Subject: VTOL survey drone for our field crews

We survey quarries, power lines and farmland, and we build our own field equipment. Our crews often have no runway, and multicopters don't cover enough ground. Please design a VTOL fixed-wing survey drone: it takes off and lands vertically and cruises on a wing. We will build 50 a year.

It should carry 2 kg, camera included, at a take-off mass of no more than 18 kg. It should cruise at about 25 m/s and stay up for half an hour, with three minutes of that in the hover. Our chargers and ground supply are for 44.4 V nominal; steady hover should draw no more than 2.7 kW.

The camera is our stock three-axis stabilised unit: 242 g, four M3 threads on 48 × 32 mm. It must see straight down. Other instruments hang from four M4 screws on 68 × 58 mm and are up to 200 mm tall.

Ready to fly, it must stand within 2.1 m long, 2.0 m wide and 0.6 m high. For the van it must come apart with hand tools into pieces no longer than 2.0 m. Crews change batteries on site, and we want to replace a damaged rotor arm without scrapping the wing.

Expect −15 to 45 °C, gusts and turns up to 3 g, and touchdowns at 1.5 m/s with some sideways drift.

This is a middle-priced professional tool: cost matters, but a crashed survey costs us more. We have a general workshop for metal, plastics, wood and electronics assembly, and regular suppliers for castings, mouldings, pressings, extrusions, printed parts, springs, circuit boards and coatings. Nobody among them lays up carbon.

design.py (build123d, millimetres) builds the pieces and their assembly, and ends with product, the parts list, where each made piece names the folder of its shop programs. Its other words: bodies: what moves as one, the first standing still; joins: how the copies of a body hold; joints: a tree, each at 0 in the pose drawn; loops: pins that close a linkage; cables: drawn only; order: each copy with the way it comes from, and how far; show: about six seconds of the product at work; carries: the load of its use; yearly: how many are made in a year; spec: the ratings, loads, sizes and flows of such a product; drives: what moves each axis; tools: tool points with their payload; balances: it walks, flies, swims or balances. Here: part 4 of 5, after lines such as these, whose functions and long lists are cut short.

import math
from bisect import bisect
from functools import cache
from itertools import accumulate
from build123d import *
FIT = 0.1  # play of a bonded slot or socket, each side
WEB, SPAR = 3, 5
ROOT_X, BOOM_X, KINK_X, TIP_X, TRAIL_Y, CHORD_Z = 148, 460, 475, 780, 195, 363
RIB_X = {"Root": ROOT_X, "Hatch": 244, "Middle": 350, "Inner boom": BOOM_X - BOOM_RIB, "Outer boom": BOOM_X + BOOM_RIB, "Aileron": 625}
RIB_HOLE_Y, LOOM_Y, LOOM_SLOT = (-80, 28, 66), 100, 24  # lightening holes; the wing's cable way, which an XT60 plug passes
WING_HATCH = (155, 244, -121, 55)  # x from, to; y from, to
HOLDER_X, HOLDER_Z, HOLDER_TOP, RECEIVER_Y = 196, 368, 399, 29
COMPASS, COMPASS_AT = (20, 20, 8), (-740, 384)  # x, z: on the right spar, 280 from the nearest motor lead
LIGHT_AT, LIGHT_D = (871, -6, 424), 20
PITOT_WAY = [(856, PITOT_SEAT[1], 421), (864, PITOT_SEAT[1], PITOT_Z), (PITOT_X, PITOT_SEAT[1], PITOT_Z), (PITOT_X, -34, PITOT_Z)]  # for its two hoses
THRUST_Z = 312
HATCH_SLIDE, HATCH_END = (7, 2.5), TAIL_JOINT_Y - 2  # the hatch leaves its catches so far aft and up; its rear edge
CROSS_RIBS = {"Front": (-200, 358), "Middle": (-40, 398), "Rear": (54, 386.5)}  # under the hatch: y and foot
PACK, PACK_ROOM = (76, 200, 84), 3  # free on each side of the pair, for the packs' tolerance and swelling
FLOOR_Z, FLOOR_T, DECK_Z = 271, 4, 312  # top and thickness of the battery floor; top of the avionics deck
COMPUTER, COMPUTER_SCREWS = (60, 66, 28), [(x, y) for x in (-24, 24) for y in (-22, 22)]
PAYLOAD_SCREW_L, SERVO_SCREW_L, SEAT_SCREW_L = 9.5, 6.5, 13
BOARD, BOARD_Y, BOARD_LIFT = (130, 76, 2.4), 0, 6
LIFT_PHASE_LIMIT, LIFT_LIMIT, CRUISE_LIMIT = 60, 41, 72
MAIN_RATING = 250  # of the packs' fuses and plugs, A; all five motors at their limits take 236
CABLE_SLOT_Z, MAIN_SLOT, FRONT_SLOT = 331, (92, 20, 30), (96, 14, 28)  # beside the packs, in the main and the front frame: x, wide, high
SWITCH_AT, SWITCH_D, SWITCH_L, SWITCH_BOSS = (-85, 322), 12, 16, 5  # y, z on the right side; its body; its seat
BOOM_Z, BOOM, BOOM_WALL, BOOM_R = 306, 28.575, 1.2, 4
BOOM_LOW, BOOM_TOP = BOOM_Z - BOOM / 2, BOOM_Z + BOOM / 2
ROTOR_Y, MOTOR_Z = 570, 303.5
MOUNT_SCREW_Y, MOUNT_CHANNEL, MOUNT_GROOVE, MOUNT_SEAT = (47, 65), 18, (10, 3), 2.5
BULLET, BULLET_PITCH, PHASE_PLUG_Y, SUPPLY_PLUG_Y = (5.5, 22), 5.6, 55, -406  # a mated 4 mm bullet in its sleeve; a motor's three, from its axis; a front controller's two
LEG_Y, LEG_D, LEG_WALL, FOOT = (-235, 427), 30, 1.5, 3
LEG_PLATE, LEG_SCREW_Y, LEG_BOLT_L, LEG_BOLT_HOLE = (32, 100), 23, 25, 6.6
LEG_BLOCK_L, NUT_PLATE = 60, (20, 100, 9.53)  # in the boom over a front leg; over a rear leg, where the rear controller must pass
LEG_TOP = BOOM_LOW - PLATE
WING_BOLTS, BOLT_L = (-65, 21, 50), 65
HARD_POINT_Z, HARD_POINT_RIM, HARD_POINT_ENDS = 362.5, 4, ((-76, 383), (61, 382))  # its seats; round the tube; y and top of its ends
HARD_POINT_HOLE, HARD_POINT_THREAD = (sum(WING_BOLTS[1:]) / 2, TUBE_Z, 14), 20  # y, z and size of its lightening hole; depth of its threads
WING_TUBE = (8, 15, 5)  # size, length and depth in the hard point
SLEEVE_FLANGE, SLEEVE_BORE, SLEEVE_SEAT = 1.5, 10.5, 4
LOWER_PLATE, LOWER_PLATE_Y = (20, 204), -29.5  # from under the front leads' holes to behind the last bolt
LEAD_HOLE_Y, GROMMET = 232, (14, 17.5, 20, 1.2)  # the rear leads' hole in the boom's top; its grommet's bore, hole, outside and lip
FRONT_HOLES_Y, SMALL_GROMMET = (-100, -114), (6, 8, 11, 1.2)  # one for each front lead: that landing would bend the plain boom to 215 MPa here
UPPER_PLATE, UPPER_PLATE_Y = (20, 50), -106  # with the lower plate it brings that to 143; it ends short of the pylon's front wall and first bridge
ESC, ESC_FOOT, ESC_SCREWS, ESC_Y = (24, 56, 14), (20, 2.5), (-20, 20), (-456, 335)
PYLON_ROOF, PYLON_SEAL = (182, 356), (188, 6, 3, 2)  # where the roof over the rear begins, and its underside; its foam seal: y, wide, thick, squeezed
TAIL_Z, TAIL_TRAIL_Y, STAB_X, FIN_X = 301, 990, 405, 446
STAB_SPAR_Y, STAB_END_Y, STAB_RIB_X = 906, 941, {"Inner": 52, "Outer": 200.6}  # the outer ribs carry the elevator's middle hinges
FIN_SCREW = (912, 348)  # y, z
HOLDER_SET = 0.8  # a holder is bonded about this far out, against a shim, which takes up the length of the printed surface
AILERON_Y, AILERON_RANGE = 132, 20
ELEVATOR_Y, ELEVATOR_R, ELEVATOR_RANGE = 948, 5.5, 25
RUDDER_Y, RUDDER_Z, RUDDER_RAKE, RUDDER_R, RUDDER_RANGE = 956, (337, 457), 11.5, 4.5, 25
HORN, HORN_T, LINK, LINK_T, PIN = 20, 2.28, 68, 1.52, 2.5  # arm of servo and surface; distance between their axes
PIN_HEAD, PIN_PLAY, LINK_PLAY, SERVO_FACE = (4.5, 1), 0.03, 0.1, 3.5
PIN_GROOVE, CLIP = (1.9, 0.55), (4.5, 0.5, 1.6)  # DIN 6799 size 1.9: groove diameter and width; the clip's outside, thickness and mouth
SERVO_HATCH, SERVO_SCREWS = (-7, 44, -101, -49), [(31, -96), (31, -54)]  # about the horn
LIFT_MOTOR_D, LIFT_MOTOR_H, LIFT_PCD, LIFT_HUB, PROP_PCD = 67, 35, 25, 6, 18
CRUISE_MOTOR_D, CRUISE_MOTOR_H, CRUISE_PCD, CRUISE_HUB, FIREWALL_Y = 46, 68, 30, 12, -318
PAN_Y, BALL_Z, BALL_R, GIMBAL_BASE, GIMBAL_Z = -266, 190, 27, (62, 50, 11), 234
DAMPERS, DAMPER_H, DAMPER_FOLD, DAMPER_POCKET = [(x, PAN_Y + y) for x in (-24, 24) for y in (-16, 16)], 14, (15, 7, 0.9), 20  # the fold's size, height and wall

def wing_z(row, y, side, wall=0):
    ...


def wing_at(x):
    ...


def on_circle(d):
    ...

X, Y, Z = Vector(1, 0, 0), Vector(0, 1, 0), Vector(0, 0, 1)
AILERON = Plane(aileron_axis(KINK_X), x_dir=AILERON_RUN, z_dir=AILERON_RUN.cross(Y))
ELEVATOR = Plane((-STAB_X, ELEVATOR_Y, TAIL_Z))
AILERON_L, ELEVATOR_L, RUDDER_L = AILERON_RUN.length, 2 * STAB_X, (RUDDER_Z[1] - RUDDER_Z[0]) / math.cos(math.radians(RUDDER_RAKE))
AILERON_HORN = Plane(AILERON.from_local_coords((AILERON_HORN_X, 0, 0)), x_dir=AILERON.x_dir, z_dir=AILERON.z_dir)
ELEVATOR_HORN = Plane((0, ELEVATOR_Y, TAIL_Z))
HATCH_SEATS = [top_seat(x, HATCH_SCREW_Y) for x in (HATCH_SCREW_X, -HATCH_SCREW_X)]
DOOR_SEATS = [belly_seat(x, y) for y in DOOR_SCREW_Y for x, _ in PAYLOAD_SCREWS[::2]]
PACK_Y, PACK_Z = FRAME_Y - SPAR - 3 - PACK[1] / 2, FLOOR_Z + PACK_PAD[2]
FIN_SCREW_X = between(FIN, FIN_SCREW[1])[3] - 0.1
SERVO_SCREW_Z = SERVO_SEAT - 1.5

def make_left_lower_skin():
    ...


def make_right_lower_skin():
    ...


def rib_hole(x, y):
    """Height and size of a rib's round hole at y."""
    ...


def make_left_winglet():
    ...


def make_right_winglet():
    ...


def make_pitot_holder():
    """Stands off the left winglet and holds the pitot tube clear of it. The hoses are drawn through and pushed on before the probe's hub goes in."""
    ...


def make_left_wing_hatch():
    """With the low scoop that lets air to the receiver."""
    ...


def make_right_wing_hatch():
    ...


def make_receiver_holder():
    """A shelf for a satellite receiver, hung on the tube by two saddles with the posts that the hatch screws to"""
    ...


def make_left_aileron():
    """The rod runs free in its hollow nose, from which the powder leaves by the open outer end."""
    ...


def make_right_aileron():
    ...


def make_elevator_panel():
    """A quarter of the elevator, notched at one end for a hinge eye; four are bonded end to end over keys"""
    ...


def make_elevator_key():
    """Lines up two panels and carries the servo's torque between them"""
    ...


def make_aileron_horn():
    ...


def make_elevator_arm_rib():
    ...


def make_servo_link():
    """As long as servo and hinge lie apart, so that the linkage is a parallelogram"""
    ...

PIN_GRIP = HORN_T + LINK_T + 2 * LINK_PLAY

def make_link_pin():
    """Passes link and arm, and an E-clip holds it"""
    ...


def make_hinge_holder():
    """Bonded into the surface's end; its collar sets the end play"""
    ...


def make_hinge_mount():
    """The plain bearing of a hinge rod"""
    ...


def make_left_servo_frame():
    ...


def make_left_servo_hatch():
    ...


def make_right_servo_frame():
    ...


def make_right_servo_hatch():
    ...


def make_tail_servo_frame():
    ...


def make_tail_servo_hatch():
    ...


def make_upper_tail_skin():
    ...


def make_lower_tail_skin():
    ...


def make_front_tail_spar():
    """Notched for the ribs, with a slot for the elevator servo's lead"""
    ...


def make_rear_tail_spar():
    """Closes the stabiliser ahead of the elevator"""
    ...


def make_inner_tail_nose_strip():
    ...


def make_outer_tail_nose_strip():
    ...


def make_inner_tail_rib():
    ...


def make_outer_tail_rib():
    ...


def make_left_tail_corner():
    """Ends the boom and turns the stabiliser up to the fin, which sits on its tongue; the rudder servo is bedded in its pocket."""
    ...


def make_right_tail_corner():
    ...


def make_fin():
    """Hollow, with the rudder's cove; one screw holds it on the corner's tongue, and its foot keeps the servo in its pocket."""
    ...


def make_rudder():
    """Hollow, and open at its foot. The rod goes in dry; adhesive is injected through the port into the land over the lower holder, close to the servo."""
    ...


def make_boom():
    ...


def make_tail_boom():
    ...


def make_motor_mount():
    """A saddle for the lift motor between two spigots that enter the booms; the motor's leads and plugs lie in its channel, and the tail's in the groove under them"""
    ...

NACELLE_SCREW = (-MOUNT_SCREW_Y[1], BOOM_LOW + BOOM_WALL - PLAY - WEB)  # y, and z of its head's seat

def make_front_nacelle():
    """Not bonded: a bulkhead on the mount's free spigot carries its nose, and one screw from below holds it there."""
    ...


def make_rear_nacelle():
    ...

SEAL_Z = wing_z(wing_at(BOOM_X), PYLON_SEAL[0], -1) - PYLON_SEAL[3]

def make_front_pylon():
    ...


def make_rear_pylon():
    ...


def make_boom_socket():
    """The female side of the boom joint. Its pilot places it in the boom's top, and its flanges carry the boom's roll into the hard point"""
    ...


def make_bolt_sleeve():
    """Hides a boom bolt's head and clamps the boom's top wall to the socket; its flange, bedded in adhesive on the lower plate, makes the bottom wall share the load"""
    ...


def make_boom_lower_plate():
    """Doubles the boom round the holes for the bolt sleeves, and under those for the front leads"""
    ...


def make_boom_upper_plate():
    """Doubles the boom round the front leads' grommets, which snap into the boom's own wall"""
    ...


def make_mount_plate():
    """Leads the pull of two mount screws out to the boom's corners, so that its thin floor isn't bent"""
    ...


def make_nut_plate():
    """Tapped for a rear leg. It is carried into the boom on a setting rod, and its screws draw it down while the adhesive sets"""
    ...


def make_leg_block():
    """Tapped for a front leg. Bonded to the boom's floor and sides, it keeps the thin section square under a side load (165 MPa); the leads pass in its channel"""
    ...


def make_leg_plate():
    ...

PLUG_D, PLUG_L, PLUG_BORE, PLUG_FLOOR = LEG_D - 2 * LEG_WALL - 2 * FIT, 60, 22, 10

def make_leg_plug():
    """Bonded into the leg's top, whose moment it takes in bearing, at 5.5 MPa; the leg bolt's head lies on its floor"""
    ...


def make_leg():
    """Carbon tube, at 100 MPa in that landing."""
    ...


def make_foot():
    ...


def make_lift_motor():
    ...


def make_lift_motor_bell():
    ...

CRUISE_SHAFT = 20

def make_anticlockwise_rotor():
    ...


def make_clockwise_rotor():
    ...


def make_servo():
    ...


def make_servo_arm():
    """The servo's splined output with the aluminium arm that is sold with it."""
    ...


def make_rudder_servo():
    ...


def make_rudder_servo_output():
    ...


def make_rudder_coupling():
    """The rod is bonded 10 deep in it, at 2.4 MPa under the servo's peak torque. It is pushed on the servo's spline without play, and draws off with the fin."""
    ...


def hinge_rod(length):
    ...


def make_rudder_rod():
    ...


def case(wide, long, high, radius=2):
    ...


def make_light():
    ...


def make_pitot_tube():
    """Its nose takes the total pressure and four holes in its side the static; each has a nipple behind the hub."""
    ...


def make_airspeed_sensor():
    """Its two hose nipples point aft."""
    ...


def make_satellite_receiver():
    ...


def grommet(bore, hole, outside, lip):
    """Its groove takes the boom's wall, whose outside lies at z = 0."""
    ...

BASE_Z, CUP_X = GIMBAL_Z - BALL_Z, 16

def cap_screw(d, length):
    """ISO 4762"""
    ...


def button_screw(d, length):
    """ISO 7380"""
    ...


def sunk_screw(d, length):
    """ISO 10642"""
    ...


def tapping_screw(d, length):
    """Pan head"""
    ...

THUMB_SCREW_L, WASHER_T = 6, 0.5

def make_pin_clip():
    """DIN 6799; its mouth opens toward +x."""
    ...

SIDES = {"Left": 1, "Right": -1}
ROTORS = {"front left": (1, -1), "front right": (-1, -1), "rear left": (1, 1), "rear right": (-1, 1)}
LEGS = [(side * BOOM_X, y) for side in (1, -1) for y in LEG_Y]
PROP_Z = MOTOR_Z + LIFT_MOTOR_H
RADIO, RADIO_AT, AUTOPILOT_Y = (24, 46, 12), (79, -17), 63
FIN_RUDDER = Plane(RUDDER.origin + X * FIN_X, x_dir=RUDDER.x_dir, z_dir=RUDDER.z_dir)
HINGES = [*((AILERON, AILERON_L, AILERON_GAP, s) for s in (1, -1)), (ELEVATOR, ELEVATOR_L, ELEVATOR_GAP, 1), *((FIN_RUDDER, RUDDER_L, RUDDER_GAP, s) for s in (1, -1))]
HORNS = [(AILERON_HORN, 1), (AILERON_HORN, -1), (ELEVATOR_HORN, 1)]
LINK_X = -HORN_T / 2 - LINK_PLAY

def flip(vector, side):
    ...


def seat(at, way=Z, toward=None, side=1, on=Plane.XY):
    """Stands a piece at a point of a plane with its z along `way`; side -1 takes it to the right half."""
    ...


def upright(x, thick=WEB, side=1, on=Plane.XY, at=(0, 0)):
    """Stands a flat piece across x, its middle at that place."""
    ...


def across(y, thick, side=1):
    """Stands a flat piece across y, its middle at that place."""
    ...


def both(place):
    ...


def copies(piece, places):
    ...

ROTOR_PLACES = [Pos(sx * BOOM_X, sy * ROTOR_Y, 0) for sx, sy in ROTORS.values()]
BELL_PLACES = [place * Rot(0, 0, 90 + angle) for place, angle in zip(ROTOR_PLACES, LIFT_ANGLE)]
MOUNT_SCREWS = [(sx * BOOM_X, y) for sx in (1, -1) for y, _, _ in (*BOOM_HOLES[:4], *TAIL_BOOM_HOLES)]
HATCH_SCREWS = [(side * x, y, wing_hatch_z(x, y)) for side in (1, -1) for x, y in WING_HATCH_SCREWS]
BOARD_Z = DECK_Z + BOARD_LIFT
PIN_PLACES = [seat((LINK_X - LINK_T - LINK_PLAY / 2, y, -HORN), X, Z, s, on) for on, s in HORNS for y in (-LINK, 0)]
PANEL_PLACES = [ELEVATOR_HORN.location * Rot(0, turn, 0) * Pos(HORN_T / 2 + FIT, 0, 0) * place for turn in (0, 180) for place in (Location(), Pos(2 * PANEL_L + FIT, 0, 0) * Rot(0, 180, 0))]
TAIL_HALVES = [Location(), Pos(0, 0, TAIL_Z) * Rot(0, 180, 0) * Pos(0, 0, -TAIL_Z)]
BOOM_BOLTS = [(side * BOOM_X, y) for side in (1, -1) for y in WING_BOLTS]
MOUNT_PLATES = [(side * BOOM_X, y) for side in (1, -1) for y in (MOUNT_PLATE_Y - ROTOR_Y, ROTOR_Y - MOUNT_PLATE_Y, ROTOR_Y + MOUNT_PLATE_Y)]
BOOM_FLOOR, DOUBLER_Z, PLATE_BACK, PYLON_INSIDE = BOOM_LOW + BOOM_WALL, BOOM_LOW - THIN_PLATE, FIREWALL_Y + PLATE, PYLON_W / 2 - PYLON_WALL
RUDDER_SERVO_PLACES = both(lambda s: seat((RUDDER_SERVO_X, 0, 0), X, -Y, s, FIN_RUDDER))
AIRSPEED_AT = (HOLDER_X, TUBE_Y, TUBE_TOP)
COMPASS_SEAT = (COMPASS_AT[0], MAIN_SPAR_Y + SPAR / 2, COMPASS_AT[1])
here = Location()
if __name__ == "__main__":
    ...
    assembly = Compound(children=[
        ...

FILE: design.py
        here * make_left_lower_skin(),  # Left lower skin-1
        here * make_right_lower_skin(),  # Right lower skin-1
        here * make_left_winglet(),  # Left winglet-1
        here * make_right_winglet(),  # Right winglet-1
        seat(LIGHT_AT, X) * make_light(),  # Red light-1
        seat(LIGHT_AT, X, side=-1) * make_light(),  # Green light-1
        here * make_pitot_holder(),  # Pitot holder-1
        seat(PITOT_WAY[-1], -Y, Z) * make_pitot_tube(),  # Pitot tube-1
        Pos(*AIRSPEED_AT) * make_airspeed_sensor(),  # Airspeed sensor-1
        *copies(make_receiver_holder(), both(lambda s: Pos(s * HOLDER_X, 0, 0))),  # Receiver holder
        *copies(make_satellite_receiver(), both(lambda s: Pos(s * HOLDER_X, RECEIVER_Y, HOLDER_Z))),  # Satellite receiver
        seat(COMPASS_SEAT, Y, X) * case(*COMPASS),  # Compass-1
        here * make_left_wing_hatch(),  # Left wing hatch-1
        here * make_right_wing_hatch(),  # Right wing hatch-1
        *copies(sunk_screw(3, 16), [Pos(*at) for at in HATCH_SCREWS]),  # Wing hatch screw
        AILERON.location * make_left_aileron(),  # Left aileron-1
        seat((0, 0, 0), Z, -X, -1, AILERON) * make_right_aileron(),  # Right aileron-1
        *copies(make_aileron_horn(), both(lambda s: upright(0, HORN_T, s, AILERON_HORN))),  # Aileron horn
        *copies(hinge_rod(AILERON_L), both(lambda s: seat((0, 0, 0), X, Y, s, AILERON))),  # Aileron rod
        AILERON_HORN.location * make_left_servo_frame(),  # Left servo frame-1
        AILERON_HORN.location * make_left_servo_hatch(),  # Left servo hatch-1
        seat((0, 0, 0), Z, -X, -1, AILERON_HORN) * make_right_servo_frame(),  # Right servo frame-1
        seat((0, 0, 0), Z, -X, -1, AILERON_HORN) * make_right_servo_hatch(),  # Right servo hatch-1
        ELEVATOR_HORN.location * make_tail_servo_frame(),  # Tail servo frame-1
        ELEVATOR_HORN.location * make_tail_servo_hatch(),  # Tail servo hatch-1
        *copies(make_servo(), [seat((SERVO_FACE, -LINK, 0), -X, -Y, s, on) for on, s in HORNS]),  # Servo
        *copies(make_servo_arm(), [seat((SERVO_FACE, -LINK, 0), -X, -Z, s, on) for on, s in HORNS]),  # Servo arm
        *copies(make_servo_link(), [seat((LINK_X, -LINK / 2, -HORN), -X, Y, s, on) for on, s in HORNS]),  # Servo link
        *copies(make_link_pin(), PIN_PLACES),  # Link pin
        *copies(make_pin_clip(), [place * Pos(0, 0, PIN_GRIP) for place in PIN_PLACES]),  # Pin clip
        *copies(tapping_screw(2.2, SERVO_SCREW_L), [seat((x, y, SERVO_SCREW_Z), -Z, X, s, on) for on, s in HORNS for x, y in SERVO_SCREWS]),  # Servo hatch screw
        *copies(make_hinge_holder(), [seat((at, 0, 0), X * way, Y, s, on) for on, long, gap, s in HINGES for at, way in ((gap - HOLDER_SET, 1), (long - gap + HOLDER_SET, -1))]),  # Hinge holder
        *copies(make_hinge_mount(), [seat((at, 0, 0), X * way, Y, s, on) for on, long, _, s in HINGES for at, way in ((0, -1), (long, 1))]),  # Hinge mount
        *copies(make_boom(), both(lambda s: Pos(s * BOOM_X, 0, BOOM_Z))),  # Boom
        *copies(make_tail_boom(), both(lambda s: Pos(s * BOOM_X, 0, BOOM_Z))),  # Tail boom
        *copies(make_front_pylon(), both(lambda s: Pos(s * BOOM_X, 0, 0))),  # Front pylon
        *copies(make_rear_pylon(), both(lambda s: Pos(s * BOOM_X, 0, 0))),  # Rear pylon
        *copies(case(2 * PYLON_INSIDE, *PYLON_SEAL[1:3], 0.5), both(lambda s: Pos(s * BOOM_X, PYLON_SEAL[0], SEAL_Z))),  # Pylon seal
        *copies(make_boom_lower_plate(), both(lambda s: Pos(s * BOOM_X, LOWER_PLATE_Y, DOUBLER_Z))),  # Boom lower plate
        *copies(make_boom_upper_plate(), both(lambda s: Pos(s * BOOM_X, UPPER_PLATE_Y, BOOM_TOP))),  # Boom upper plate
        *copies(grommet(*GROMMET), both(lambda s: Pos(s * BOOM_X, LEAD_HOLE_Y, BOOM_TOP))),  # Grommet
        *copies(grommet(*SMALL_GROMMET), [Pos(s * BOOM_X, y, BOOM_TOP) for s in (1, -1) for y in FRONT_HOLES_Y]),  # Small grommet
        *copies(make_boom_socket(), [Pos(x, y, BOOM_TOP) for x, y in BOOM_BOLTS]),  # Boom socket
        *copies(make_bolt_sleeve(), [Pos(x, y, DOUBLER_Z - FIT) for x, y in BOOM_BOLTS]),  # Bolt sleeve
        *copies(cap_screw(6, BOLT_L), [seat((x, y, BOOM_TOP - BOOM_WALL - SLEEVE_SEAT), -Z) for x, y in BOOM_BOLTS]),  # Boom bolt
        *copies(make_motor_mount(), [place * Pos(0, 0, BOOM_LOW) for place in ROTOR_PLACES]),  # Motor mount
        *copies(make_mount_plate(), [Pos(x, y, DOUBLER_Z) for x, y in MOUNT_PLATES]),  # Mount plate
        *copies(button_screw(4, 10), [seat((x, y, DOUBLER_Z), -Z) for x, y in MOUNT_SCREWS]),  # Mount screw
        *copies(make_front_nacelle(), ROTOR_PLACES[:2]),  # Front nacelle
        *copies(button_screw(4, 10), [place * seat((0, *NACELLE_SCREW), -Z) for place in ROTOR_PLACES[:2]]),  # Nacelle screw
        *copies(make_rear_nacelle(), ROTOR_PLACES[2:]),  # Rear nacelle
        *copies(make_lift_motor(), [place * Pos(0, 0, MOTOR_Z) for place in ROTOR_PLACES]),  # Lift motor
        *copies(make_lift_motor_bell(), [place * Pos(0, 0, MOTOR_Z) for place in BELL_PLACES]),  # Lift motor bell
        *copies(button_screw(4, 16), [place * seat((x, y, BOOM_LOW + MOUNT_SEAT), -Z) for place in ROTOR_PLACES for x, y in on_circle(LIFT_PCD)]),  # Lift motor screw
        *copies(make_anticlockwise_rotor(), [BELL_PLACES[k] * Pos(0, 0, PROP_Z) for k in (0, 3)]),  # Anticlockwise rotor
        *copies(make_clockwise_rotor(), [BELL_PLACES[k] * Pos(0, 0, PROP_Z) for k in (1, 2)]),  # Clockwise rotor
        *copies(button_screw(3, 12), [place * Pos(x, y, PROP_Z + LIFT_HUB) for place in BELL_PLACES for x, y in on_circle(PROP_PCD)]),  # Rotor screw
        *copies(make_leg_block(), [Pos(x, y, BOOM_FLOOR) for x, y in LEGS[::2]]),  # Leg block
        *copies(make_nut_plate(), [Pos(x, y, BOOM_FLOOR) for x, y in LEGS[1::2]]),  # Nut plate
        *copies(make_leg_plate(), [Pos(x, y, LEG_TOP) for x, y in LEGS]),  # Leg plate
        *copies(make_leg_plug(), [seat((x, y, LEG_TOP), -Z) for x, y in LEGS]),  # Leg plug
        *copies(cap_screw(6, LEG_BOLT_L), [seat((x, y, LEG_TOP - PLUG_FLOOR), -Z) for x, y in LEGS]),  # Plug screw
        *copies(button_screw(4, 12), [seat((x, y + way * LEG_SCREW_Y, LEG_TOP), -Z) for x, y in LEGS for way in (1, -1)]),  # Leg screw
        *copies(make_leg(), [Pos(x, y, FOOT) for x, y in LEGS]),  # Leg
        *copies(make_foot(), [Pos(x, y, 0) for x, y in LEGS]),  # Foot
        across(STAB_SPAR_Y, WEB) * make_front_tail_spar(),  # Front tail spar-1
        across(STAB_END_Y - WEB / 2, WEB) * make_rear_tail_spar(),  # Rear tail spar-1

        *copies(make_inner_tail_rib(), both(lambda s: upright(STAB_RIB_X["Inner"], side=s))),  # Inner tail rib
        *copies(make_outer_tail_rib(), both(lambda s: upright(STAB_RIB_X["Outer"], side=s))),  # Outer tail rib
        *copies(make_inner_tail_nose_strip(), TAIL_HALVES),  # Inner tail nose strip
        *copies(make_outer_tail_nose_strip(), TAIL_HALVES),  # Outer tail nose strip
        here * make_upper_tail_skin(),  # Upper tail skin-1
        here * make_lower_tail_skin(),  # Lower tail skin-1
        *copies(make_elevator_panel(), PANEL_PLACES),  # Elevator panel
        *copies(make_elevator_key(), [Pos(way * STAB_RIB_X["Outer"], ELEVATOR_Y, TAIL_Z) for way in (0, 1, -1)]),  # Elevator key
        upright(0, HORN_T, 1, ELEVATOR_HORN) * make_elevator_arm_rib(),  # Elevator arm rib-1
        seat((0, 0, 0), X, Y, 1, ELEVATOR) * hinge_rod(ELEVATOR_L),  # Elevator rod-1
        here * make_left_tail_corner(),  # Left tail corner-1
        here * make_right_tail_corner(),  # Right tail corner-1
        *copies(make_fin(), both(lambda s: Pos(s * FIN_X, 0, 0))),  # Fin
        *copies(sunk_screw(3, 10), both(lambda s: seat((s * FIN_X + FIN_SCREW_X, *FIN_SCREW), X))),  # Fin screw
        *copies(make_rudder(), both(lambda s: Pos(s * FIN_X, 0, 0))),  # Rudder
        *copies(make_rudder_rod(), both(lambda s: seat((0, 0, 0), X, Y, s, FIN_RUDDER))),  # Rudder rod
        *copies(make_rudder_servo(), RUDDER_SERVO_PLACES),  # Rudder servo
        *copies(make_rudder_servo_output(), RUDDER_SERVO_PLACES),  # Rudder servo output
        *copies(make_rudder_coupling(), RUDDER_SERVO_PLACES),  # Rudder coupling
    ])


# ---------------------------------------------------------------- what it is made of

MINT, LAMINATE, CARBON, BLACK = "#a5d2bb paint", "#4a3426 plastic", "#2c2c2e plastic", "black paint"
MADE = {
    ("PC", MINT): "Left upper skin, Right upper skin, Left lower skin, Right lower skin, Upper tail skin, Lower tail skin, Belly, Battery hatch",
    ("PA12", MINT): "Nose, Left shoulder, Right shoulder, Pod tail, Payload door, Left winglet, Right winglet, Left wing hatch, Right wing hatch, Left aileron, Right aileron, "
                    "Left servo hatch, Right servo hatch, Tail servo hatch, Front pylon, Rear pylon, Front nacelle, Rear nacelle, Foot, Elevator panel, "
                    "Left tail corner, Right tail corner, Fin, Rudder",
    ("PA12", BLACK): "Pitot holder",
    ("PA12", "light grey plastic"): "Hatch tongue, Front door cleat, Rear door cleat, Receiver holder, Left servo frame, Right servo frame, Tail servo frame, Left root rib, Right root rib, "
                                    "Left inner nose strip, Right inner nose strip, Left outer nose strip, Right outer nose strip, Inner tail nose strip, Outer tail nose strip, Elevator key",
    ("phenolic laminate", LAMINATE): "Main frame, Front frame, Rear frame, Battery floor, Avionics deck, Chine rail, Payload plate, Main spar, "
                                     "Front tail spar, Rear tail spar, Inner tail rib, Outer tail rib",
    ("PC-ABS", "black plastic"): "Rear spar, Hatch rib, Middle rib, Inner boom rib, Outer boom rib, Aileron rib, "
                                 "Hatch spine, Front cross rib, Middle cross rib, Rear cross rib, Catch rail",
    ("aluminium 6061-T6", MINT): "Boom, Tail boom, Leg plate, Boom lower plate, Boom upper plate, Mount plate",
    ("aluminium 6061-T6", "anodised aluminium"): "Hard point, Wing tube, Boom socket, Bolt sleeve, Motor mount, Motor plate, Nut plate, Leg block, Leg plug, Hinge holder, Hinge mount, "
                                                 "Aileron horn, Elevator arm rib, Servo link, Pack stop",
    ("stainless steel 303", "stainless steel"): "Link pin",
    ("FR4", "green"): "Power board",
}
pieces = {name: {"folder": name.lower().replace(" ", "_"), "material": material, "finish": finish} for (material, finish), names in MADE.items() for name in names.split(", ")}


def thread(d, start, end, male=False):
    return {"male": male, "d": d, "pitch": {3: 0.5, 4: 0.7, 5: 0.8, 6: 1, 12: 0.75}[d], "from": list(start), "to": list(end)}


def bought(name, finish, grams, material="aluminium 6061-T6", threads=()):
    return {"bought": name, "finish": finish, "grams": grams, "material": material, **({"threads": list(threads)} if threads else {})}


pieces["Hard point"]["threads"] = [thread(6, (0, y, HARD_POINT_Z + WING_TUBE[2]), (0, y, HARD_POINT_Z + HARD_POINT_THREAD)) for y in WING_BOLTS]
LIFT_MOTOR, CRUISE_MOTOR = "brushless outrunner motor 67 x 35, 210 rpm/V, 44.4 V 60 A", "brushless outrunner motor 46 x 68, 220 rpm/V, 44.4 V 72 A"
WING_SERVO, MICRO_SERVO = "digital metal-gear servo 30 x 10 x 32, 7.4 V 1.5 A, 1.5 N m", "digital metal-gear servo 23 x 8 x 22, 7.4 V 0.8 A, 0.6 N m"
GIMBAL = "three-axis gimbal camera with brushless motors and encoders, 12 V 8 W"
pieces |= {
    "Lift motor": bought(LIFT_MOTOR, "copper", 185, threads=[thread(4, (x, y, 0), (x, y, 7.5)) for x, y in on_circle(LIFT_PCD)]),
    "Lift motor bell": bought(LIFT_MOTOR, BLACK, 125, threads=[thread(3, (x, y, LIFT_MOTOR_H), (x, y, LIFT_MOTOR_H - 7)) for x, y in on_circle(PROP_PCD)]),
    "Cruise motor": bought(CRUISE_MOTOR, "copper", 260, threads=[thread(4, (x, y, 0), (x, y, 7.5)) for x, y in on_circle(CRUISE_PCD)]),
    "Cruise motor bell": bought(CRUISE_MOTOR, BLACK, 160, threads=[thread(6, (0, 0, CRUISE_MOTOR_H + CRUISE_SHAFT), (0, 0, CRUISE_MOTOR_H + CRUISE_HUB - 2), True)]),
    "Anticlockwise rotor": bought("carbon propeller 22 x 7.4 in, anticlockwise", "#4a4a4c plastic", 48, "carbon fibre"),
    "Clockwise rotor": bought("carbon propeller 22 x 7.4 in, clockwise", "#4a4a4c plastic", 48, "carbon fibre"),
    "Cruise propeller": bought("carbon propeller 16 x 16 in", CARBON, 52, "carbon fibre"),
    "Speed controller": bought(f"brushless speed controller 12S, 80 A, CAN, its phase current limited to {LIFT_PHASE_LIMIT} A for lift and {CRUISE_LIMIT} A for cruise", BLACK, 62,
                               threads=[thread(3, (0, y, 0), (0, y, 6.5)) for y in ESC_SCREWS]),
    "Cruise plug": bought("XT90 plug and socket, 90 A", "yellow plastic", 15, "PA6"), "Power plug": bought("XT60 plug and socket, 60 A", "yellow plastic", 7, "PA6"),
    "Signal plug": bought("latching plug and socket, 8 poles, 3 A", "black plastic", 3, "PA6"), "Tail plug": bought("latching plug and socket, 8 poles, 3 A", "black plastic", 3, "PA6"),
    "Phase plug": bought("three 4 mm bullet plugs and sockets, sleeved, 70 A", "black plastic", 8, "brass"),
    "Supply plug": bought("two 4 mm bullet plugs and sockets, sleeved, 70 A, of opposite sex", "black plastic", 5, "brass"),
    "Leg": bought("roll-wrapped carbon tube 30 x 1.5, 284 long", MINT, 59, "carbon fibre"),
    "Pylon seal": bought("closed-cell foam tape 6 x 3, 29 long", "black rubber", 0.1, "foam"),
    "Torque tube": bought("braided carbon tube 50 x 30 x 1.5, 1000 long", CARBON, 340, "carbon fibre"),
    "Edge trim": bought("rubber edge channel for 3 mm sheet, 74 long", "black rubber", 2, "rubber EPDM"),
    "Hatch screw": bought("knurled thumb screw DIN 653 M3 x 6 with a nylon locking patch", MINT, 1, threads=[thread(3, (0, 0, 0), (0, 0, -THUMB_SCREW_L), True)]),
    "Servo": bought(WING_SERVO, "#b02a2a paint", 26), "Servo arm": bought(WING_SERVO, "aluminium", 3),
    "Rudder servo": bought(MICRO_SERVO, "#b02a2a paint", 11), "Rudder servo output": bought(MICRO_SERVO, "steel", 1, "stainless steel 303"),
    "Rudder coupling": bought("servo shaft coupling, 25-tooth 3.9 spline to 4 bore", "aluminium", 0.7),
    "Aileron rod": bought("pultruded carbon rod 4 x 313", CARBON, 6, "carbon fibre"),
    "Elevator rod": bought("pultruded carbon rod 4 x 818", CARBON, 16, "carbon fibre"),
    "Rudder rod": bought("pultruded carbon rod 4 x 141", CARBON, 3, "carbon fibre"),
    "Battery pack": bought(f"lithium battery pack 6S 22.2 V 22 Ah with {MAIN_RATING} A slow fuse, protection, thermistor and {MAIN_RATING} A anti-spark plugs", "#27406b plastic", 2200, "PVC"),
    "Pack pad": bought("self-adhesive silicone pad 34 x 12 x 1", "black rubber", 0.5, "silicone"),
    "Battery strap": bought("hook-and-loop battery strap 20 x 550", "black fabric", 10, "fabric"),
    "Autopilot": bought("autopilot cube 38.25 x 38.25 x 22.3 on its carrier board with two diode-isolated supply inputs, 5 V 3 W", "#e06a1c paint", 75),
    "Computer": bought("onboard graphics computer with heat sink, 12 V 10 W", "dark grey paint", 150, threads=[thread(3, (x, y, 0), (x, y, 7)) for x, y in COMPUTER_SCREWS]),
    "Data radio": bought("2.4 GHz data and video radio with antenna, 5 V 3 W", "dark grey paint", 35),
    "Control receiver": bought("2.4 GHz control receiver with antenna, 5 V 0.3 W", "black plastic", 12, "ABS"),
    "Satellite receiver": bought("RTK satellite receiver, 5 V 0.8 W", "black plastic", 45, "ABS"),
    "Compass": bought("three-axis compass on CAN, 5 V 0.1 W", "black plastic", 6, "ABS"),
    "Arming switch": bought("arming push switch 12 mm, 5 V", "black plastic", 6, "ABS", [thread(SWITCH_D, (0, 0, -11), (0, 0, 0), True)]),
    "Switch nut": bought("panel nut M12 x 0.75, 14 across flats", "chrome", 1, "brass", [thread(SWITCH_D, (0, 0, 0), (0, 0, 2.5))]),
    "Grommet": bought("rubber grommet, bore 14, for a 17.5 hole in a 1.2 wall", "black rubber", 0.6, "rubber NR"),
    "Small grommet": bought("rubber grommet, bore 6, for an 8 hole in a 1.2 wall", "black rubber", 0.2, "rubber NR"),
    "Red light": bought("LED navigation light and strobe, red, 5 V 1 W", "#e01010 plastic", 5, "PC"),
    "Green light": bought("LED navigation light and strobe, green, 5 V 1 W", "#10b040 plastic", 5, "PC"),
    "Pitot tube": bought("pitot-static probe 4 x 84 with two hose nipples", "stainless steel", 8, "stainless steel 304"),
    "Airspeed sensor": bought("digital differential-pressure airspeed sensor 20 x 18 x 9, 2.5 kPa, 5 V 0.1 W", "black plastic", 4, "ABS"),
    "Board spacer": bought("nylon spacer 3.2 x 6 x 6", "white plastic", 0.2, "PA6"),
    "Gimbal damper": bought("hollow silicone damper 15 x 14, 0.7 N/mm, M3 stud and socket", "black rubber", 1.5, "silicone",
                            [thread(3, (0, 0, 0), (0, 0, -5), True), thread(3, (0, 0, DAMPER_H), (0, 0, DAMPER_H - 4.5))]),
    "Gimbal base": bought(GIMBAL, "#77797b paint", 55, threads=[thread(3, (x, y - PAN_Y, BASE_Z + GIMBAL_BASE[2]), (x, y - PAN_Y, BASE_Z + GIMBAL_BASE[2] - 7)) for x, y in DAMPERS]),
    "Pan motor": bought(GIMBAL, BLACK, 22), "Gimbal arm": bought(GIMBAL, "#38393b paint", 38), "Gimbal yoke": bought(GIMBAL, BLACK, 22),
    "Gimbal cup": bought(GIMBAL, "#a9abad paint", 14), "Camera ball": bought(GIMBAL, "#a9abad paint", 62), "Camera face": bought(GIMBAL, BLACK, 14, "glass"),
    "Lens ring": bought(GIMBAL, "#a9abad paint", 1),
    "Wing hatch screw": {"bought": "ISO10642 M3x16", "finish": MINT},
    "Fin screw": {"bought": "ISO10642 M3x10"},
    **{name: {"bought": size} for name, size in {
        "Board screw": "ISO7380 M3x20", "Board nut": "ISO10511 M3", "Insert": "INSERT M3x4", "Payload insert": "INSERT M4x6", "Hatch washer": "NYLON M3", "Damper screw": "ISO7380 M3x6",
        "Propeller nut": "DIN1587 M6", "Propeller washer": "ISO7089 M6", "Cruise motor screw": "ISO4762 M4x10", "Lift motor screw": "ISO7380 M4x16", "Rotor screw": "ISO7380 M3x12",
        "Mount screw": "ISO7380 M4x10", "Leg screw": "ISO7380 M4x12", "Controller screw": "ISO7380 M3x6", "Cruise controller screw": "ISO7380 M3x10",
        "Servo hatch screw": f"TAPPING 2.2x{SERVO_SCREW_L}", "Payload screw": f"TAPPING 2.2x{PAYLOAD_SCREW_L}", "Seat screw": f"TAPPING 2.9x{SEAT_SCREW_L}", "Pin clip": f"DIN6799 {PIN_GROOVE[0]}",
        "Stop screw": "ISO10642 M3x10", "Stop nut": "ISO4032 M3", "Nacelle screw": "ISO7380 M4x10",
        "Plug screw": f"ISO4762 M6x{LEG_BOLT_L}", "Door screw": "ISO7380 M4x16", "Computer screw": "ISO7380 M3x8", "Boom bolt": f"ISO4762 M6x{BOLT_L}"}.items()},
}


# ---------------------------------------------------------------- what moves

def named(piece, *numbers):
    return [f"{piece}-{n}" for n in numbers]


def share(piece, k, each):
    """The copies that belong to the k-th of several like groups."""
    return named(piece, *range((k - 1) * each + 1, k * each + 1))


def point(on, at, side=1):
    return list(flip(on.from_local_coords(Vector(at)), side))


def heading(on, way, side=1):
    return list(flip(on.from_local_coords(way) - on.origin, side))


def hinge(name, on, at, axis, limits=None):
    return {"name": name, "type": "hinge", "on": on, "moves": name, "at": list(at), "axis": list(axis), **({"range": list(limits)} if limits else {})}


def drive(joint, fixed, moving, rated, peak, speed):
    return {"joint": joint, "by": [fixed, moving], "rated": rated, "peak": peak, "speed": speed, "brake": False}


bodies, joints, loops, drives = {"airframe": ["Main frame-1"]}, [], [], []
# At 18 kg each rotor hovers with 44 N at 3,850 rpm and 1.4 N m, and gives 86 N at its peak torque, where its controller's current limit holds it; the speeds are the motors' own limits.
ROTOR_BLADES = ["Anticlockwise rotor-1", "Clockwise rotor-1", "Clockwise rotor-2", "Anticlockwise rotor-2"]
for k, (name, (sx, sy)) in enumerate(ROTORS.items(), 1):
    bodies[f"{name} rotor"] = [f"Lift motor bell-{k}", ROTOR_BLADES[k - 1], *share("Rotor screw", k, 4)]
    joints.append(hinge(f"{name} rotor", "airframe", (sx * BOOM_X, sy * ROTOR_Y, MOTOR_Z + 10), Z * -sx * sy))
    drives.append(drive(f"{name} rotor", f"Lift motor-{k}", f"Lift motor bell-{k}", 1.4, 2.7, 6707 * 6))
bodies["cruise propeller"] = ["Cruise motor bell-1", "Cruise propeller-1", "Propeller washer-1", "Propeller nut-1"]
joints.append(hinge("cruise propeller", "airframe", (0, FIREWALL_Y - 20, THRUST_Z), -Y))
drives.append(drive("cruise propeller", "Cruise motor-1", "Cruise motor bell-1", 2, 3.1, 9032 * 6))

SURFACES = {"left aileron": ["Left aileron-1", "Aileron horn-1", "Aileron rod-1"], "right aileron": ["Right aileron-1", "Aileron horn-2", "Aileron rod-2"],
            "elevator": [*named("Elevator panel", 1, 2, 3, 4), *named("Elevator key", 1, 2, 3), "Elevator arm rib-1", "Elevator rod-1"]}
for k, (name, (on, side), travel) in enumerate(zip(SURFACES, HORNS, (AILERON_RANGE, AILERON_RANGE, ELEVATOR_RANGE)), 1):
    axis = heading(on, X * side, side)
    bodies |= {name: [*SURFACES[name], *share("Hinge holder", k, 2), f"Link pin-{2 * k}", f"Pin clip-{2 * k}"],
               f"{name} servo": [f"Servo arm-{k}", f"Link pin-{2 * k - 1}", f"Pin clip-{2 * k - 1}"], f"{name} link": [f"Servo link-{k}"]}
    joints += [hinge(f"{name} servo", "airframe", point(on, (SERVO_FACE, -LINK, 0), side), axis, (-travel, travel)),
               hinge(f"{name} link", f"{name} servo", point(on, (LINK_X, -LINK, -HORN), side), axis), hinge(name, "airframe", point(on, (0, 0, 0), side), axis)]
    loops.append({"between": [f"{name} link", name], "at": point(on, (LINK_X, 0, -HORN), side), "axis": axis})
    drives.append(drive(f"{name} servo", f"Servo-{k}", f"Servo arm-{k}", 0.6, 1.5, 400))
for k, (name, side) in enumerate(SIDES.items(), 1):
    bodies[f"{name.lower()} rudder"] = [f"Rudder-{k}", f"Rudder rod-{k}", f"Rudder coupling-{k}", f"Rudder servo output-{k}", *share("Hinge holder", k + 3, 2)]
    joints.append(hinge(f"{name.lower()} rudder", "airframe", point(FIN_RUDDER, (0, 0, 0), side), heading(FIN_RUDDER, X, side), (-RUDDER_RANGE, RUDDER_RANGE)))
    drives.append(drive(f"{name.lower()} rudder", f"Rudder servo-{k}", f"Rudder servo output-{k}", 0.25, 0.6, 400))

bodies |= {"camera pan": ["Gimbal arm-1"], "camera roll": ["Gimbal yoke-1", *named("Gimbal cup", 1, 2)], "camera tilt": ["Camera ball-1", "Camera face-1", "Lens ring-1"]}
joints += [hinge("camera pan", "airframe", (0, PAN_Y, GIMBAL_Z - 4), Z, (-150, 150)), hinge("camera roll", "camera pan", (0, PAN_Y + 40, BALL_Z), Y, (-45, 45)),
           hinge("camera tilt", "camera roll", (0, PAN_Y, BALL_Z), -X, (-90, 30))]
drives += [drive("camera pan", "Pan motor-1", "Gimbal arm-1", 0.04, 0.1, 120), drive("camera roll", "Gimbal arm-1", "Gimbal yoke-1", 0.03, 0.08, 120),
           drive("camera tilt", "Gimbal cup-1", "Camera ball-1", 0.03, 0.08, 120)]


# ---------------------------------------------------------------- joins, and the order of assembly

# Screws in metal threads have a medium thread locker, but for those near polycarbonate, which have a nylon patch; it is not listed as a join
joins = []


def join(how, first, *others):
    joins.extend([first, other, how] for other in others)


def put(what, way=None, travel=60, **more):
    return {"put": [what] if isinstance(what, str) else list(what), **({"from": list(way), "travel": travel} if way else {}), **more}


def group(name, *steps):
    return {"group": name, "steps": list(steps)}


def servo_steps(k, name):
    """Servo, hatch and linkage go in from below."""
    on, side = HORNS[k - 1]
    down, inward = heading(on, -Z, side), heading(on, -X, side)
    join("glue", f"{name} servo frame-1", "Lower tail skin-1" if name == "Tail" else f"{name} lower skin-1")
    for pin, clip in zip(share("Link pin", k, 2), share("Pin clip", k, 2)):
        join("snap", clip, pin)
    return [put([f"Servo-{k}", f"Servo arm-{k}"], down, 40), put(f"{name} servo hatch-1", down, 40), put(share("Servo hatch screw", k, 2), down, 20),
            put(f"Servo link-{k}", down, 30), put(share("Link pin", k, 2), inward, 10), put(share("Pin clip", k, 2), down, 8)]


def wing_steps(k, name, side):
    """The inner skeleton is threaded on the tube, which is waxed under its ribs, and the hard point is bonded between two shims; the outer spar, the skins and the tip follow."""
    ribs, out, along = [f"{name} root rib-1", *(f"{rib} rib-{k}" for rib in list(RIB_X)[1:])], X * side, heading(AILERON, X, side)
    upper, lower, winglet, aileron, *strips = (f"{name} {part}-1" for part in ("upper skin", "lower skin", "winglet", "aileron", "inner nose strip", "outer nose strip"))
    (inner, outer), holders, light = share("Hinge mount", k, 2), share("Hinge holder", k, 2), "Red light-1" if side > 0 else "Green light-1"
    join("glue", "Torque tube-1", ribs[0], f"Hard point-{k}", f"Main spar-{k}", f"Receiver holder-{k}")
    join("glue", f"Rear spar-{k}", *ribs, winglet)
    for skin in (upper, lower):
        join("glue", skin, *ribs, *strips, winglet, f"Rear spar-{k}")
    join("glue", upper, lower)
    join("glue", strips[0], *ribs[:4])
    join("glue", strips[1], ribs[5])
    join("glue", f"Hard point-{k}", *share("Wing tube", k, 3))
    join("glue", f"Receiver holder-{k}", f"Satellite receiver-{k}")  # foam tape
    join("press", f"Receiver holder-{k}", *share("Insert", k + 1, 2))  # set with heat
    join("glue", ribs[4], inner)
    join("glue", winglet, outer, light)
    join("glue", aileron, f"Aileron horn-{k}", *holders)
    join("glue", f"Aileron rod-{k}", holders[0])
    join("glue", "Pod tail-1", f"Rear spar-{k}")
    join("glue", ribs[0], "Main frame-1", "Pod tail-1", f"{name} shoulder-1")
    lip = [flip((x, WING_HATCH[2], wing_z(wing_at(x), WING_HATCH[2], 1)), side) for x in WING_HATCH[:2]]
    hooked = {"turn": {"at": list(lip[0]), "axis": list((lip[1] - lip[0]).normalized() * side), "angle": 12}, "path": [[0, 6.5, 3.5], [0, 0, 40]]}
    pitot = [put("Pitot holder-1", X, 30), put("Pitot tube-1", -Y, 30)] if side > 0 else []
    sensor = put("Airspeed sensor-1", Z, 40) if side > 0 else put("Compass-1", path=[[0, 10, 0], [0, 0, 50]])
    return [
        group(f"{name} aileron", put(aileron), put(f"Aileron horn-{k}", heading(AILERON, -Z, side), 30), put(holders[0], heading(AILERON, -X, side), 15),
              put(holders[1], along, 15), put(f"Aileron rod-{k}", heading(AILERON, -X, side), 330)),
        group(f"{name} winglet", put(winglet), put(outer, heading(AILERON, -X, side), 20), put(light, out, 20), *pitot),
        group(f"{name} skeleton", put(f"Rear spar-{k}"), put(ribs[1:5], -Z, 70), put(f"Hard point-{k}", Z), put(strips[0], -Y, 40), put(inner, along, 15)),
        group(f"{name} holder", put(f"Receiver holder-{k}"), put(share("Insert", k + 1, 2), Z, 20), put(f"Satellite receiver-{k}", Z)),
        put(f"@{name} skeleton", out, 520), put(f"Main spar-{k}", out, 400), put(ribs[5], -Z, 70), put(strips[1], -Y, 40), put(f"@{name} holder", Z, 70), sensor,
        put(lower, -Z), put(f"{name} servo frame-1", Z), put(upper, Z, 70), put(share("Wing tube", k, 3), -Z, 40),
        put(f"@{name} aileron", along, 330), put(f"@{name} winglet", along, 30), *servo_steps(k, name),
        put(f"{name} wing hatch-1", **hooked), put(share("Wing hatch screw", k, 2), Z, 20)]


def boom_steps(k, name):
    """Wired and plugged on the bench; the wing's leads are plugged in while it hangs 40 under its place.
    For repair the front nacelle, mount, motor and controller draw out forward as one, after four screws; a rear motor lifts out and brings its plugs with it."""
    boom, pylons, sockets, sleeves = f"Boom-{k}", (f"Front pylon-{k}", f"Rear pylon-{k}"), share("Boom socket", k, 3), share("Bolt sleeve", k, 3)
    legs, controllers, plugs, steps = (2 * k - 1, 2 * k), share("Speed controller", k, 2), share("Power plug", k, 2), []
    join("glue", boom, *pylons, *sockets, f"Leg block-{k}", f"Nut plate-{k}", f"Boom lower plate-{k}", f"Boom upper plate-{k}", f"Rear nacelle-{k}")
    join("glue", f"Boom lower plate-{k}", *sleeves)
    join("glue", pylons[1], f"Pylon seal-{k}")
    join("glue", pylons[0], plugs[0])  # hook-and-loop tape
    join("glue", pylons[1], plugs[1], f"Signal plug-{k}")  # hook-and-loop tape
    for plug, bed in ((f"Tail plug-{k}", f"Tail boom-{k}"), (f"Supply plug-{k}", boom), *((f"Phase plug-{n}", f"Motor mount-{n}") for n in (k, k + 2))):
        join("rests", plug, bed)
    grommets = [f"Grommet-{k}", *share("Small grommet", k, 2)]
    join("snap", boom, *grommets)
    join("glue", f"Tail boom-{k}", f"{name} tail corner-1")  # the tail comes off with its booms, by four mount screws and two plugs
    for n in legs:
        join("glue", f"Leg-{n}", f"Leg plug-{n}", f"Foot-{n}")
        steps += [put(f"Leg plate-{n}", -Z, 20), put(share("Leg screw", n, 2), -Z, 20), put(f"Leg plug-{n}", -Z, 20), put(f"Plug screw-{n}", -Z, 80),
                  put(f"Leg-{n}", -Z, 70), put(f"Foot-{n}", -Z, 25)]
    return [
        group(f"{name} front pylon", put(pylons[0]), put(plugs[0], Z, 40)),
        group(f"{name} rear pylon", put(pylons[1]), put([plugs[1], f"Signal plug-{k}", f"Pylon seal-{k}"], Z, 40)),
        *[group(f"mount {n}", put(f"Motor mount-{n}"), put(f"Phase plug-{n}", Z, 30)) for n in (k, k + 2)],
        group(f"{name} boom", put(boom), put(f"Leg block-{k}", -Y, 350), put(f"Supply plug-{k}", -Y, 160), put(controllers[0], -Y, 130), put(controllers[1], Y, 240),
              put(f"Nut plate-{k}", Y, 170), put(share("Controller screw", k, 4), -Z, 20), put(f"Boom upper plate-{k}", Z, 20), put(grommets, Z, 20), put(sockets, Z, 20), put(f"Boom lower plate-{k}", -Z, 20), put(sleeves, -Z, 40),
              *[put(f"@{name} {end} pylon", Z, 80) for end in ("front", "rear")], put(f"@mount {k}", -Y, 50), put(f"@mount {k + 2}", Y, 50),
              put(f"Front nacelle-{k}", -Y, 140), put(f"Nacelle screw-{k}", -Z, 30), put(f"Rear nacelle-{k}", Y, 180), put(f"Tail boom-{k}", Y, 100), put(f"Tail plug-{k}", Y, 120),
              put(share("Mount plate", k, 3), -Z, 20), put(share("Mount screw", k, 6), -Z, 20),
              *[step for n in (k, k + 2) for step in (put([f"Lift motor-{n}", f"Lift motor bell-{n}"], Z, 40), put(share("Lift motor screw", n, 4), -Z, 30))],
              *steps),
        put(f"@{name} boom", -Z, 70), put(share("Boom bolt", k, 3), -Z, 100)]


def fin_steps(k, name, side):
    up, down, aft = (heading(FIN_RUDDER, way, side) for way in (X, -X, Y))
    mounts, holders = share("Hinge mount", k + 3, 2), share("Hinge holder", k + 3, 2)
    join("glue", f"Fin-{k}", *mounts)
    join("press", f"{name} tail corner-1", f"Insert-{k + 6}")  # set with heat
    join("glue", f"Rudder-{k}", f"Rudder rod-{k}", *holders)
    join("glue", f"Rudder coupling-{k}", f"Rudder rod-{k}")
    join("press", f"Rudder coupling-{k}", f"Rudder servo output-{k}")
    join("glue", f"{name} tail corner-1", f"Rudder servo-{k}")  # bedded in epoxy over release tape, so that it has no play and still draws out
    join("glue", f"{name} tail corner-1", f"Hinge mount-{7 - k}", "Upper tail skin-1", "Lower tail skin-1", "Front tail spar-1", "Rear tail spar-1")
    return [
        group(f"{name} rudder", put(f"Rudder-{k}"), put(holders[0], down, 15), put(holders[1], up, 15)),
        group(f"{name} fin", put(f"Fin-{k}"), put(mounts[0], up, 10), put(mounts[1], down, 10),
              put(f"@{name} rudder", path=[aft, list(X * side * 30)]), put(f"Rudder rod-{k}", up, 150), put(f"Rudder coupling-{k}", down, 20)),
        group(f"{name} corner", put(f"{name} tail corner-1"), put(f"Hinge mount-{7 - k}", X * -side, 20), put(f"Insert-{k + 6}", X, 15),
              put([f"Rudder servo-{k}", f"Rudder servo output-{k}"], up, 45), put(f"@{name} fin", up, 45), put(f"Fin screw-{k}", X, 15))]


TAIL_RIBS, TAIL_SPARS, TAIL_SKINS = [*named("Inner tail rib", 1, 2), *named("Outer tail rib", 1, 2)], ["Front tail spar-1", "Rear tail spar-1"], ["Upper tail skin-1", "Lower tail skin-1"]
SHOULDERS, PANELS, RAILS, PACKS = ["Left shoulder-1", "Right shoulder-1"], named("Elevator panel", 1, 2, 3, 4), named("Chine rail", 1, 2), named("Battery pack", 1, 2)
GIMBAL_PARTS = ["Gimbal base-1", "Pan motor-1", *bodies["camera pan"], *bodies["camera roll"], *bodies["camera tilt"]]
TAIL_STRIPS, KEYS, TRIMS = [*named("Inner tail nose strip", 1, 2), *named("Outer tail nose strip", 1, 2)], named("Elevator key", 1, 2, 3), named("Edge trim", 1, 2)
HATCH_RIBS = [f"{name} cross rib-1" for name in CROSS_RIBS]
for copy in (*TAIL_SPARS, *TAIL_SKINS):
    join("glue", copy, *TAIL_RIBS)
for copy in TAIL_SKINS:
    join("glue", copy, *TAIL_SPARS, *TAIL_STRIPS)
for rib, strip in zip(TAIL_RIBS, TAIL_STRIPS):
    join("glue", rib, strip)
join("glue", *TAIL_SKINS)
join("glue", "Elevator arm rib-1", "Elevator rod-1", KEYS[0], PANELS[0], PANELS[2])  # the rod goes in dry, and is bonded here alone, through the two ports beside the rib
join("glue", KEYS[0], PANELS[0], PANELS[2])
for key, inner, outer, holder in zip(KEYS[1:], PANELS[::2], PANELS[1::2], named("Hinge holder", 6, 5)):
    join("glue", outer, inner, key, holder)
    join("glue", inner, key)
join("glue", "Main frame-1", "Torque tube-1", "Front door cleat-1", "Avionics deck-1", "Battery floor-1", "Belly-1", *RAILS, *SHOULDERS)
join("glue", "Front frame-1", "Battery floor-1", "Belly-1", "Nose-1", *RAILS, *SHOULDERS, *TRIMS)
join("glue", "Rear frame-1", "Rear door cleat-1", "Avionics deck-1", "Belly-1", "Pod tail-1", *SHOULDERS)
join("glue", "Belly-1", "Front door cleat-1", "Rear door cleat-1", "Nose-1", "Pod tail-1", *SHOULDERS)
for shoulder, rail, catches in zip(SHOULDERS, RAILS, named("Catch rail", 1, 2)):
    join("glue", shoulder, rail, "Avionics deck-1", "Nose-1", "Pod tail-1")
    join("glue", catches, shoulder, "Main frame-1", "Pod tail-1")
join("glue", "Motor plate-1", "Nose-1")
join("glue", "Battery floor-1", *share("Pack pad", 1, 6))
join("glue", "Avionics deck-1", "Autopilot-1", "Data radio-1", "Control receiver-1")  # foam tape
join("glue", "Main spar-2", "Compass-1")
join("glue", RAILS[1], "Cruise plug-1")  # hook-and-loop tape
join("glue", "Torque tube-1", "Airspeed sensor-1")  # foam tape
join("glue", "Battery hatch-1", "Hatch tongue-1", "Hatch spine-1", *HATCH_RIBS)
join("glue", "Hatch spine-1", *HATCH_RIBS)
join("glue", "Pitot holder-1", "Left winglet-1", "Pitot tube-1")
join("press", "Pod tail-1", *named("Insert", 1, 2))  # set with heat
for k, seated_in in enumerate((*["Front door cleat-1"] * 2, *["Rear door cleat-1"] * 2, *["Payload door-1"] * 4), 1):
    join("press", seated_in, f"Payload insert-{k}")  # set with heat
for strap in named("Battery strap", 1, 2):
    join("tie", strap, *PACKS, "Battery floor-1")  # drawn tight through a buckle and closed by hook and loop

order = [
    put("Main frame-1"), put("Avionics deck-1", Y), put("Rear frame-1", Y), put("Battery floor-1", -Y), put(RAILS, -Y), put("Front frame-1", -Y, 80), put(TRIMS, Z, 100),
    put(named("Pack stop", 1, 2), -Y, 40), put(named("Stop screw", 1, 2, 3, 4), Z, 20), put(named("Stop nut", 1, 2, 3, 4), -Z, 10), put(share("Pack pad", 1, 6), Z, 20),
    put(named("Board spacer", 1, 2, 3, 4), Z, 30), put("Power board-1", Z, 110), put(named("Board screw", 1, 2, 3, 4), Z, 25), put(named("Board nut", 1, 2, 3, 4), -Z, 10),
    put(["Autopilot-1", "Data radio-1", "Control receiver-1", "Cruise plug-1"], Z, 110), put("Torque tube-1", path=[[0, 10, 0], [0, 0, 60]]),
    *[group(f"{name} shoulder", put(f"{name} shoulder-1"), put(f"{name} root rib-1", path=[[-45 * side, 0, 0], [0, -5, 0], [-60 * side, 0, 0]])) for name, side in SIDES.items()],
    *[put(f"@{name} shoulder", X * side, 430) for name, side in SIDES.items()],
    *[put(f"Catch rail-{k}", path=[[-20 * side, 0, 0], [0, 0, 60]]) for k, side in enumerate(SIDES.values(), 1)],
    put("Arming switch-1", -X, 25), put("Switch nut-1", path=[[50, 0, 0], [0, 0, 120]]),
    group("belly", put("Belly-1"), put(["Front door cleat-1", "Rear door cleat-1"], Z, 80), *[put(f"Payload insert-{k}", way, 15) for k, (_, way) in enumerate(DOOR_SEATS, 1)]),
    put("@belly", -Z, 90),
    group("pod tail", put("Pod tail-1"), put(named("Insert", 1, 2), HATCH_SEATS[0][1], 15)), put("@pod tail", Y, 60),
    group("gimbal", put(GIMBAL_PARTS), put(named("Gimbal damper", 1, 2, 3, 4), Z, 15)),
    group("firewall", put("Motor plate-1"), put("Speed controller-5", Y, 30), put(named("Cruise controller screw", 1, 2), -Y, 20)),
    group("nose", put("Nose-1"), put("@firewall", path=[[0, 36, 0], [0, 0, 130]]), put(named("Seat screw", 1, 2, 3, 4), Y, 20), put(["Cruise motor-1", "Cruise motor bell-1"], -Y, 80),
          put(named("Cruise motor screw", 1, 2, 3, 4), Y, 20), put("@gimbal", -Z, 30), put(named("Damper screw", 1, 2, 3, 4), Z, 20)),
    put("@nose", -Y, 70),
    *[step for k, (name, side) in enumerate(SIDES.items(), 1) for step in wing_steps(k, name, side)],
    *[step for k, name in enumerate(SIDES, 1) for step in boom_steps(k, name)],
    *[step for k, (name, side) in enumerate(SIDES.items(), 1) for step in fin_steps(k, name, side)],
    group("elevator", put("Elevator arm rib-1"), put(KEYS[0], X, 30), *[put(copy, X, 25) for copy in (PANELS[0], KEYS[1], PANELS[1], "Hinge holder-6")],
          *[put(copy, -X, 25) for copy in (PANELS[2], KEYS[2], PANELS[3], "Hinge holder-5")]),
    group("tail", put(TAIL_SPARS[0]), put(TAIL_RIBS, -Z, 30), put(TAIL_SPARS[1], Z, 20), *[put(strip, -Y, 30) for strip in TAIL_STRIPS],
          put(TAIL_SKINS[1], -Z, 30), put("Tail servo frame-1", Z, 30), put(TAIL_SKINS[0], Z, 30),
          put("@elevator", Y, 30), put("Elevator rod-1", -X, 830), put("@Left corner", X, 40), put("@Right corner", -X, 40), *servo_steps(3, "Tail")),
    put("@tail", Y, 80),
    group("computer", put("Payload plate-1"), put("Computer-1", Z, 30), put(named("Computer screw", 1, 2, 3, 4), -Z, 15)),
    group("payload", put("Payload door-1"), put(named("Payload insert", 5, 6, 7, 8), -Z, 15), put("@computer", Z, 30), put(named("Payload screw", 1, 2, 3, 4), Z, 40)),
    put("@payload", -Z, 80), *[put(f"Door screw-{k}", way, 15) for k, (_, way) in enumerate(DOOR_SEATS, 1)],
    put(PACKS[0], Z, 160), put(PACKS[1], Z, 160), put(named("Battery strap", 1, 2), in_place="threaded"),
    group("hatch", put("Battery hatch-1"), put(["Hatch tongue-1", "Hatch spine-1"], -Z, 60), put(HATCH_RIBS, -Z, 60)),
    put("@hatch", path=[[0, *HATCH_SLIDE], [0, 0, 100]]),
    *[put(named(piece, 1, 2), HATCH_SEATS[0][1], 15) for piece in ("Hatch washer", "Hatch screw")],
    put("Cruise propeller-1", -Y, 40), put("Propeller washer-1", -Y, 20), put("Propeller nut-1", -Y, 20),
    put(ROTOR_BLADES, Z, 30), put(named("Rotor screw", *range(1, 17)), Z, 20),
]


# ---------------------------------------------------------------- cables
# Rails
#   44.4 V     two 6S 22 Ah packs in series, each with a 250 A slow fuse, whose 250 A plugs are the isolator -> 6 AWG -> twelve shunts on the power board -> four XT60 and an XT90;
#              at 18 kg 60 A in the hover, 25 A in level flight, 132 A in the transition, and 236 A for a few seconds with all five controllers at their current limits
#   12 V 3 A   fuse F1, regulator U1 on the power board -> computer and camera gimbal
#   7.4 V 5 A  fuse F2, regulator U2, which limits above 6.3 A -> XT30 -> the autopilot's servo rail; all five servos stalled take 6.1 A
#   5 V 3 A    fuse F3, regulator U3 -> latching plug -> the autopilot's first input, and from it receivers, compass and airspeed sensor, 1 A; the same lead brings the shunts' signal
#   5 V 3 A    fuse F4, regulator U4 -> latching plug -> the autopilot's second input, which takes over by itself; and through F5 the data radio, through F6 the lights, 1 A
# Loads
#   lift motors (4)    speed controllers in the booms, limited to 41 A from the packs and 60 A in the phases: 12 AWG pair from an outlet through an XT60 in the pylon; CAN;
#                      three 12 AWG phases through bullet plugs in the motor mount, 31 A in the hover
#   cruise motor       speed controller on the motor plate, limited to 72 A: 10 AWG pair through the XT90; CAN; three 10 AWG phases through the plate's vent
#   servos (5)         three-core leads from the autopilot's servo rail, through the wing, and for the tail through the plugs in pylon and tail boom
#   gimbal motors (3)  the gimbal's own drivers and encoders: 12 V from the board, video and control from the computer, which sends the video to the radio by Ethernet
#   sensors            satellite receivers (2), compass and airspeed sensor on CAN and I2C leads to the autopilot; the heading comes from this compass and the two receivers' baseline;
#                      two silicone hoses bring the pitot's total and static pressure to the airspeed sensor
#   arming switch      to the autopilot's safety input, which holds every motor output off; the control receiver gives the motor stop
# A lead of several cores, its return among them, is drawn as one cable, and each supply pair is twisted
# The small plugs at the leads' ends and their ties to the ribs are not drawn

cables = []
RED, DARK, GREY, BLUE = "#c01818 plastic", "black rubber", "grey plastic", "#2050c0 plastic"
POLES = ((-1, DARK), (1, RED))
PACK_WIRE, CRUISE_WIRE, MOTOR_WIRE, SERVO_WIRE, SIGNAL, LANYARD, CABLE_BEND = 8, 5, 4, 3, 2, 1, 3.4  # diameters; bend radius in diameters


def lead(d, finish, corners, side=1, start=()):
    """A cable along straight runs, bent round each corner. start: places and headings that come before them."""
    through = [(flip(at, side), flip(way, side)) for at, way in start]
    points = [at for at, _ in through[-1:]] + [flip(corner, side) for corner in corners]
    ways = [(b - a).normalized() for a, b in zip(points, points[1:])]
    through = through or [(points[0], ways[0])]
    for corner, before, after in zip(points[1:], ways, ways[1:]):
        reach = CABLE_BEND * d * math.tan(math.radians(before.get_angle(after)) / 2)
        through += [(corner - before * reach, before), (corner + after * reach, after)]
    cables.append({"d": d, "finish": finish, "through": [["airframe", list(at), list(way)] for at, way in (*through, (points[-1], ways[-1]))]})


def in_rib(name, y, offset, shift=0):
    """A place in the line of a rib's hole."""
    return (RIB_X[name] + shift, y + offset[0], rib_hole(RIB_X[name], y)[0] + offset[1])

def wing_run(start, offset):
    """Up from a socket, and out through the ribs to the boom."""
    first = in_rib("Root", RIB_HOLE_Y[2], offset, -50)
    return [start, (*start[:2], first[2]), first, in_rib("Hatch", RIB_HOLE_Y[2], offset, 15), in_rib("Middle", LOOM_Y, offset, -15), in_rib("Inner boom", LOOM_Y, offset, -25)]


def tip_run(offset):
    return [in_rib("Outer boom", LOOM_Y, offset, 8), in_rib("Aileron", LOOM_Y, offset), (TIP_X + 15, LOOM_Y + offset[0], rib_hole(TIP_X, LOOM_Y)[0] + offset[1] - 3)]


def dropped(offset, x, sag, plug):
    """Down from the wing to a plug in the pylon, in a bight that lets the boom hang 40 lower."""
    _, y, high = in_rib("Inner boom", LOOM_Y, offset)
    return [(x, y, high), (x, y, sag), (plug[0], y + math.copysign(40, plug[1] - y), plug[2]), plug]


def into_boom(plug, x, y, z):
    """From a plug in the pylon, down through the grommet at y to the level z in the boom."""
    slope = math.copysign(0.6, y - plug[1])
    return [plug, (plug[0], y - slope * (plug[2] - BOOM_TOP), plug[2]), (x, y - slope * 4, BOOM_TOP + 4), (x, y + slope * (BOOM_TOP - z), z)]


COIL_TURNS, COIL_LEAN, COIL_STEPS = 3.5, 67, 60  # 150 of slack, with which a front controller and its plug come out of the boom's end
SWINGS, SWING = 4, (10.5, 21, 5.6)  # a rear motor's leads swing from wall to wall, for 36 of slack: how far, along a wall and across


def coil(x, y, straight):
    """Places and headings of a lead that runs aft from (x, y), low in the boom, and after a straight winds round its bore."""
    radius = math.hypot(BULLET_PITCH / 2, BOOM_Z - BOOM_FLOOR - BULLET[0] / 2)
    lean = lambda k: math.radians(COIL_LEAN) * math.sin(math.pi / 2 * min(k / 6, (COIL_STEPS - k) / 6, 1))
    step = COIL_TURNS * math.tau * radius / sum(math.sin(lean(k + 0.5)) for k in range(COIL_STEPS))
    place = lambda angle, along, tilt: (Vector(BOOM_X + radius * math.sin(angle), along, BOOM_Z - radius * math.cos(angle)),
                                        Vector(math.cos(angle) * math.sin(tilt), math.cos(tilt), math.sin(angle) * math.sin(tilt)))
    angles = accumulate((step * math.sin(lean(k + 0.5)) / radius for k in range(COIL_STEPS)), initial=math.asin(x / radius))
    alongs = accumulate((step * math.cos(lean(k + 0.5)) for k in range(COIL_STEPS)), initial=y + straight)
    return [place(math.asin(x / radius), y, 0), *(place(angle, along, lean(k)) for k, (angle, along) in enumerate(zip(angles, alongs)))]


def swings(y, z):
    wide, along, over = SWING
    return [(BOOM_X - wide * (-1) ** k, y + k * (along + over) + way * along / 2, z) for k in range(SWINGS) for way in (-1, 1)]


def socket(row, place):
    """The floor of one of the autopilot's sockets."""
    return (33 + 3.2 * (place - 1.5), AUTOPILOT_Y + 12 * (row - 1), DECK_Z + 8)


PAD_Z, PACK_TOP, ESC_Z, PHASE_Z = BOARD_Z + BOARD[2], PACK_Z + PACK[2] + 6, BOOM_FLOOR + 9, MOTOR_Z + BULLET[0] / 2
ESC_TOP, NUT_PLATE_TOP, SUPPLY_Z = BOOM_FLOOR + ESC[2], BOOM_FLOOR + NUT_PLATE[2], BOOM_FLOOR + BULLET[0] / 2
SUPPLY_IN, SUPPLY_OUT, PHASE_IN, PHASE_OUT = (y + way * BULLET[1] / 2 for y in (SUPPLY_PLUG_Y, ROTOR_Y - PHASE_PLUG_Y) for way in (-1, 1))
SLOT_X, NOSE_SLOT_X, SLOT_Z = MAIN_SLOT[0], FRONT_SLOT[0], CABLE_SLOT_Z
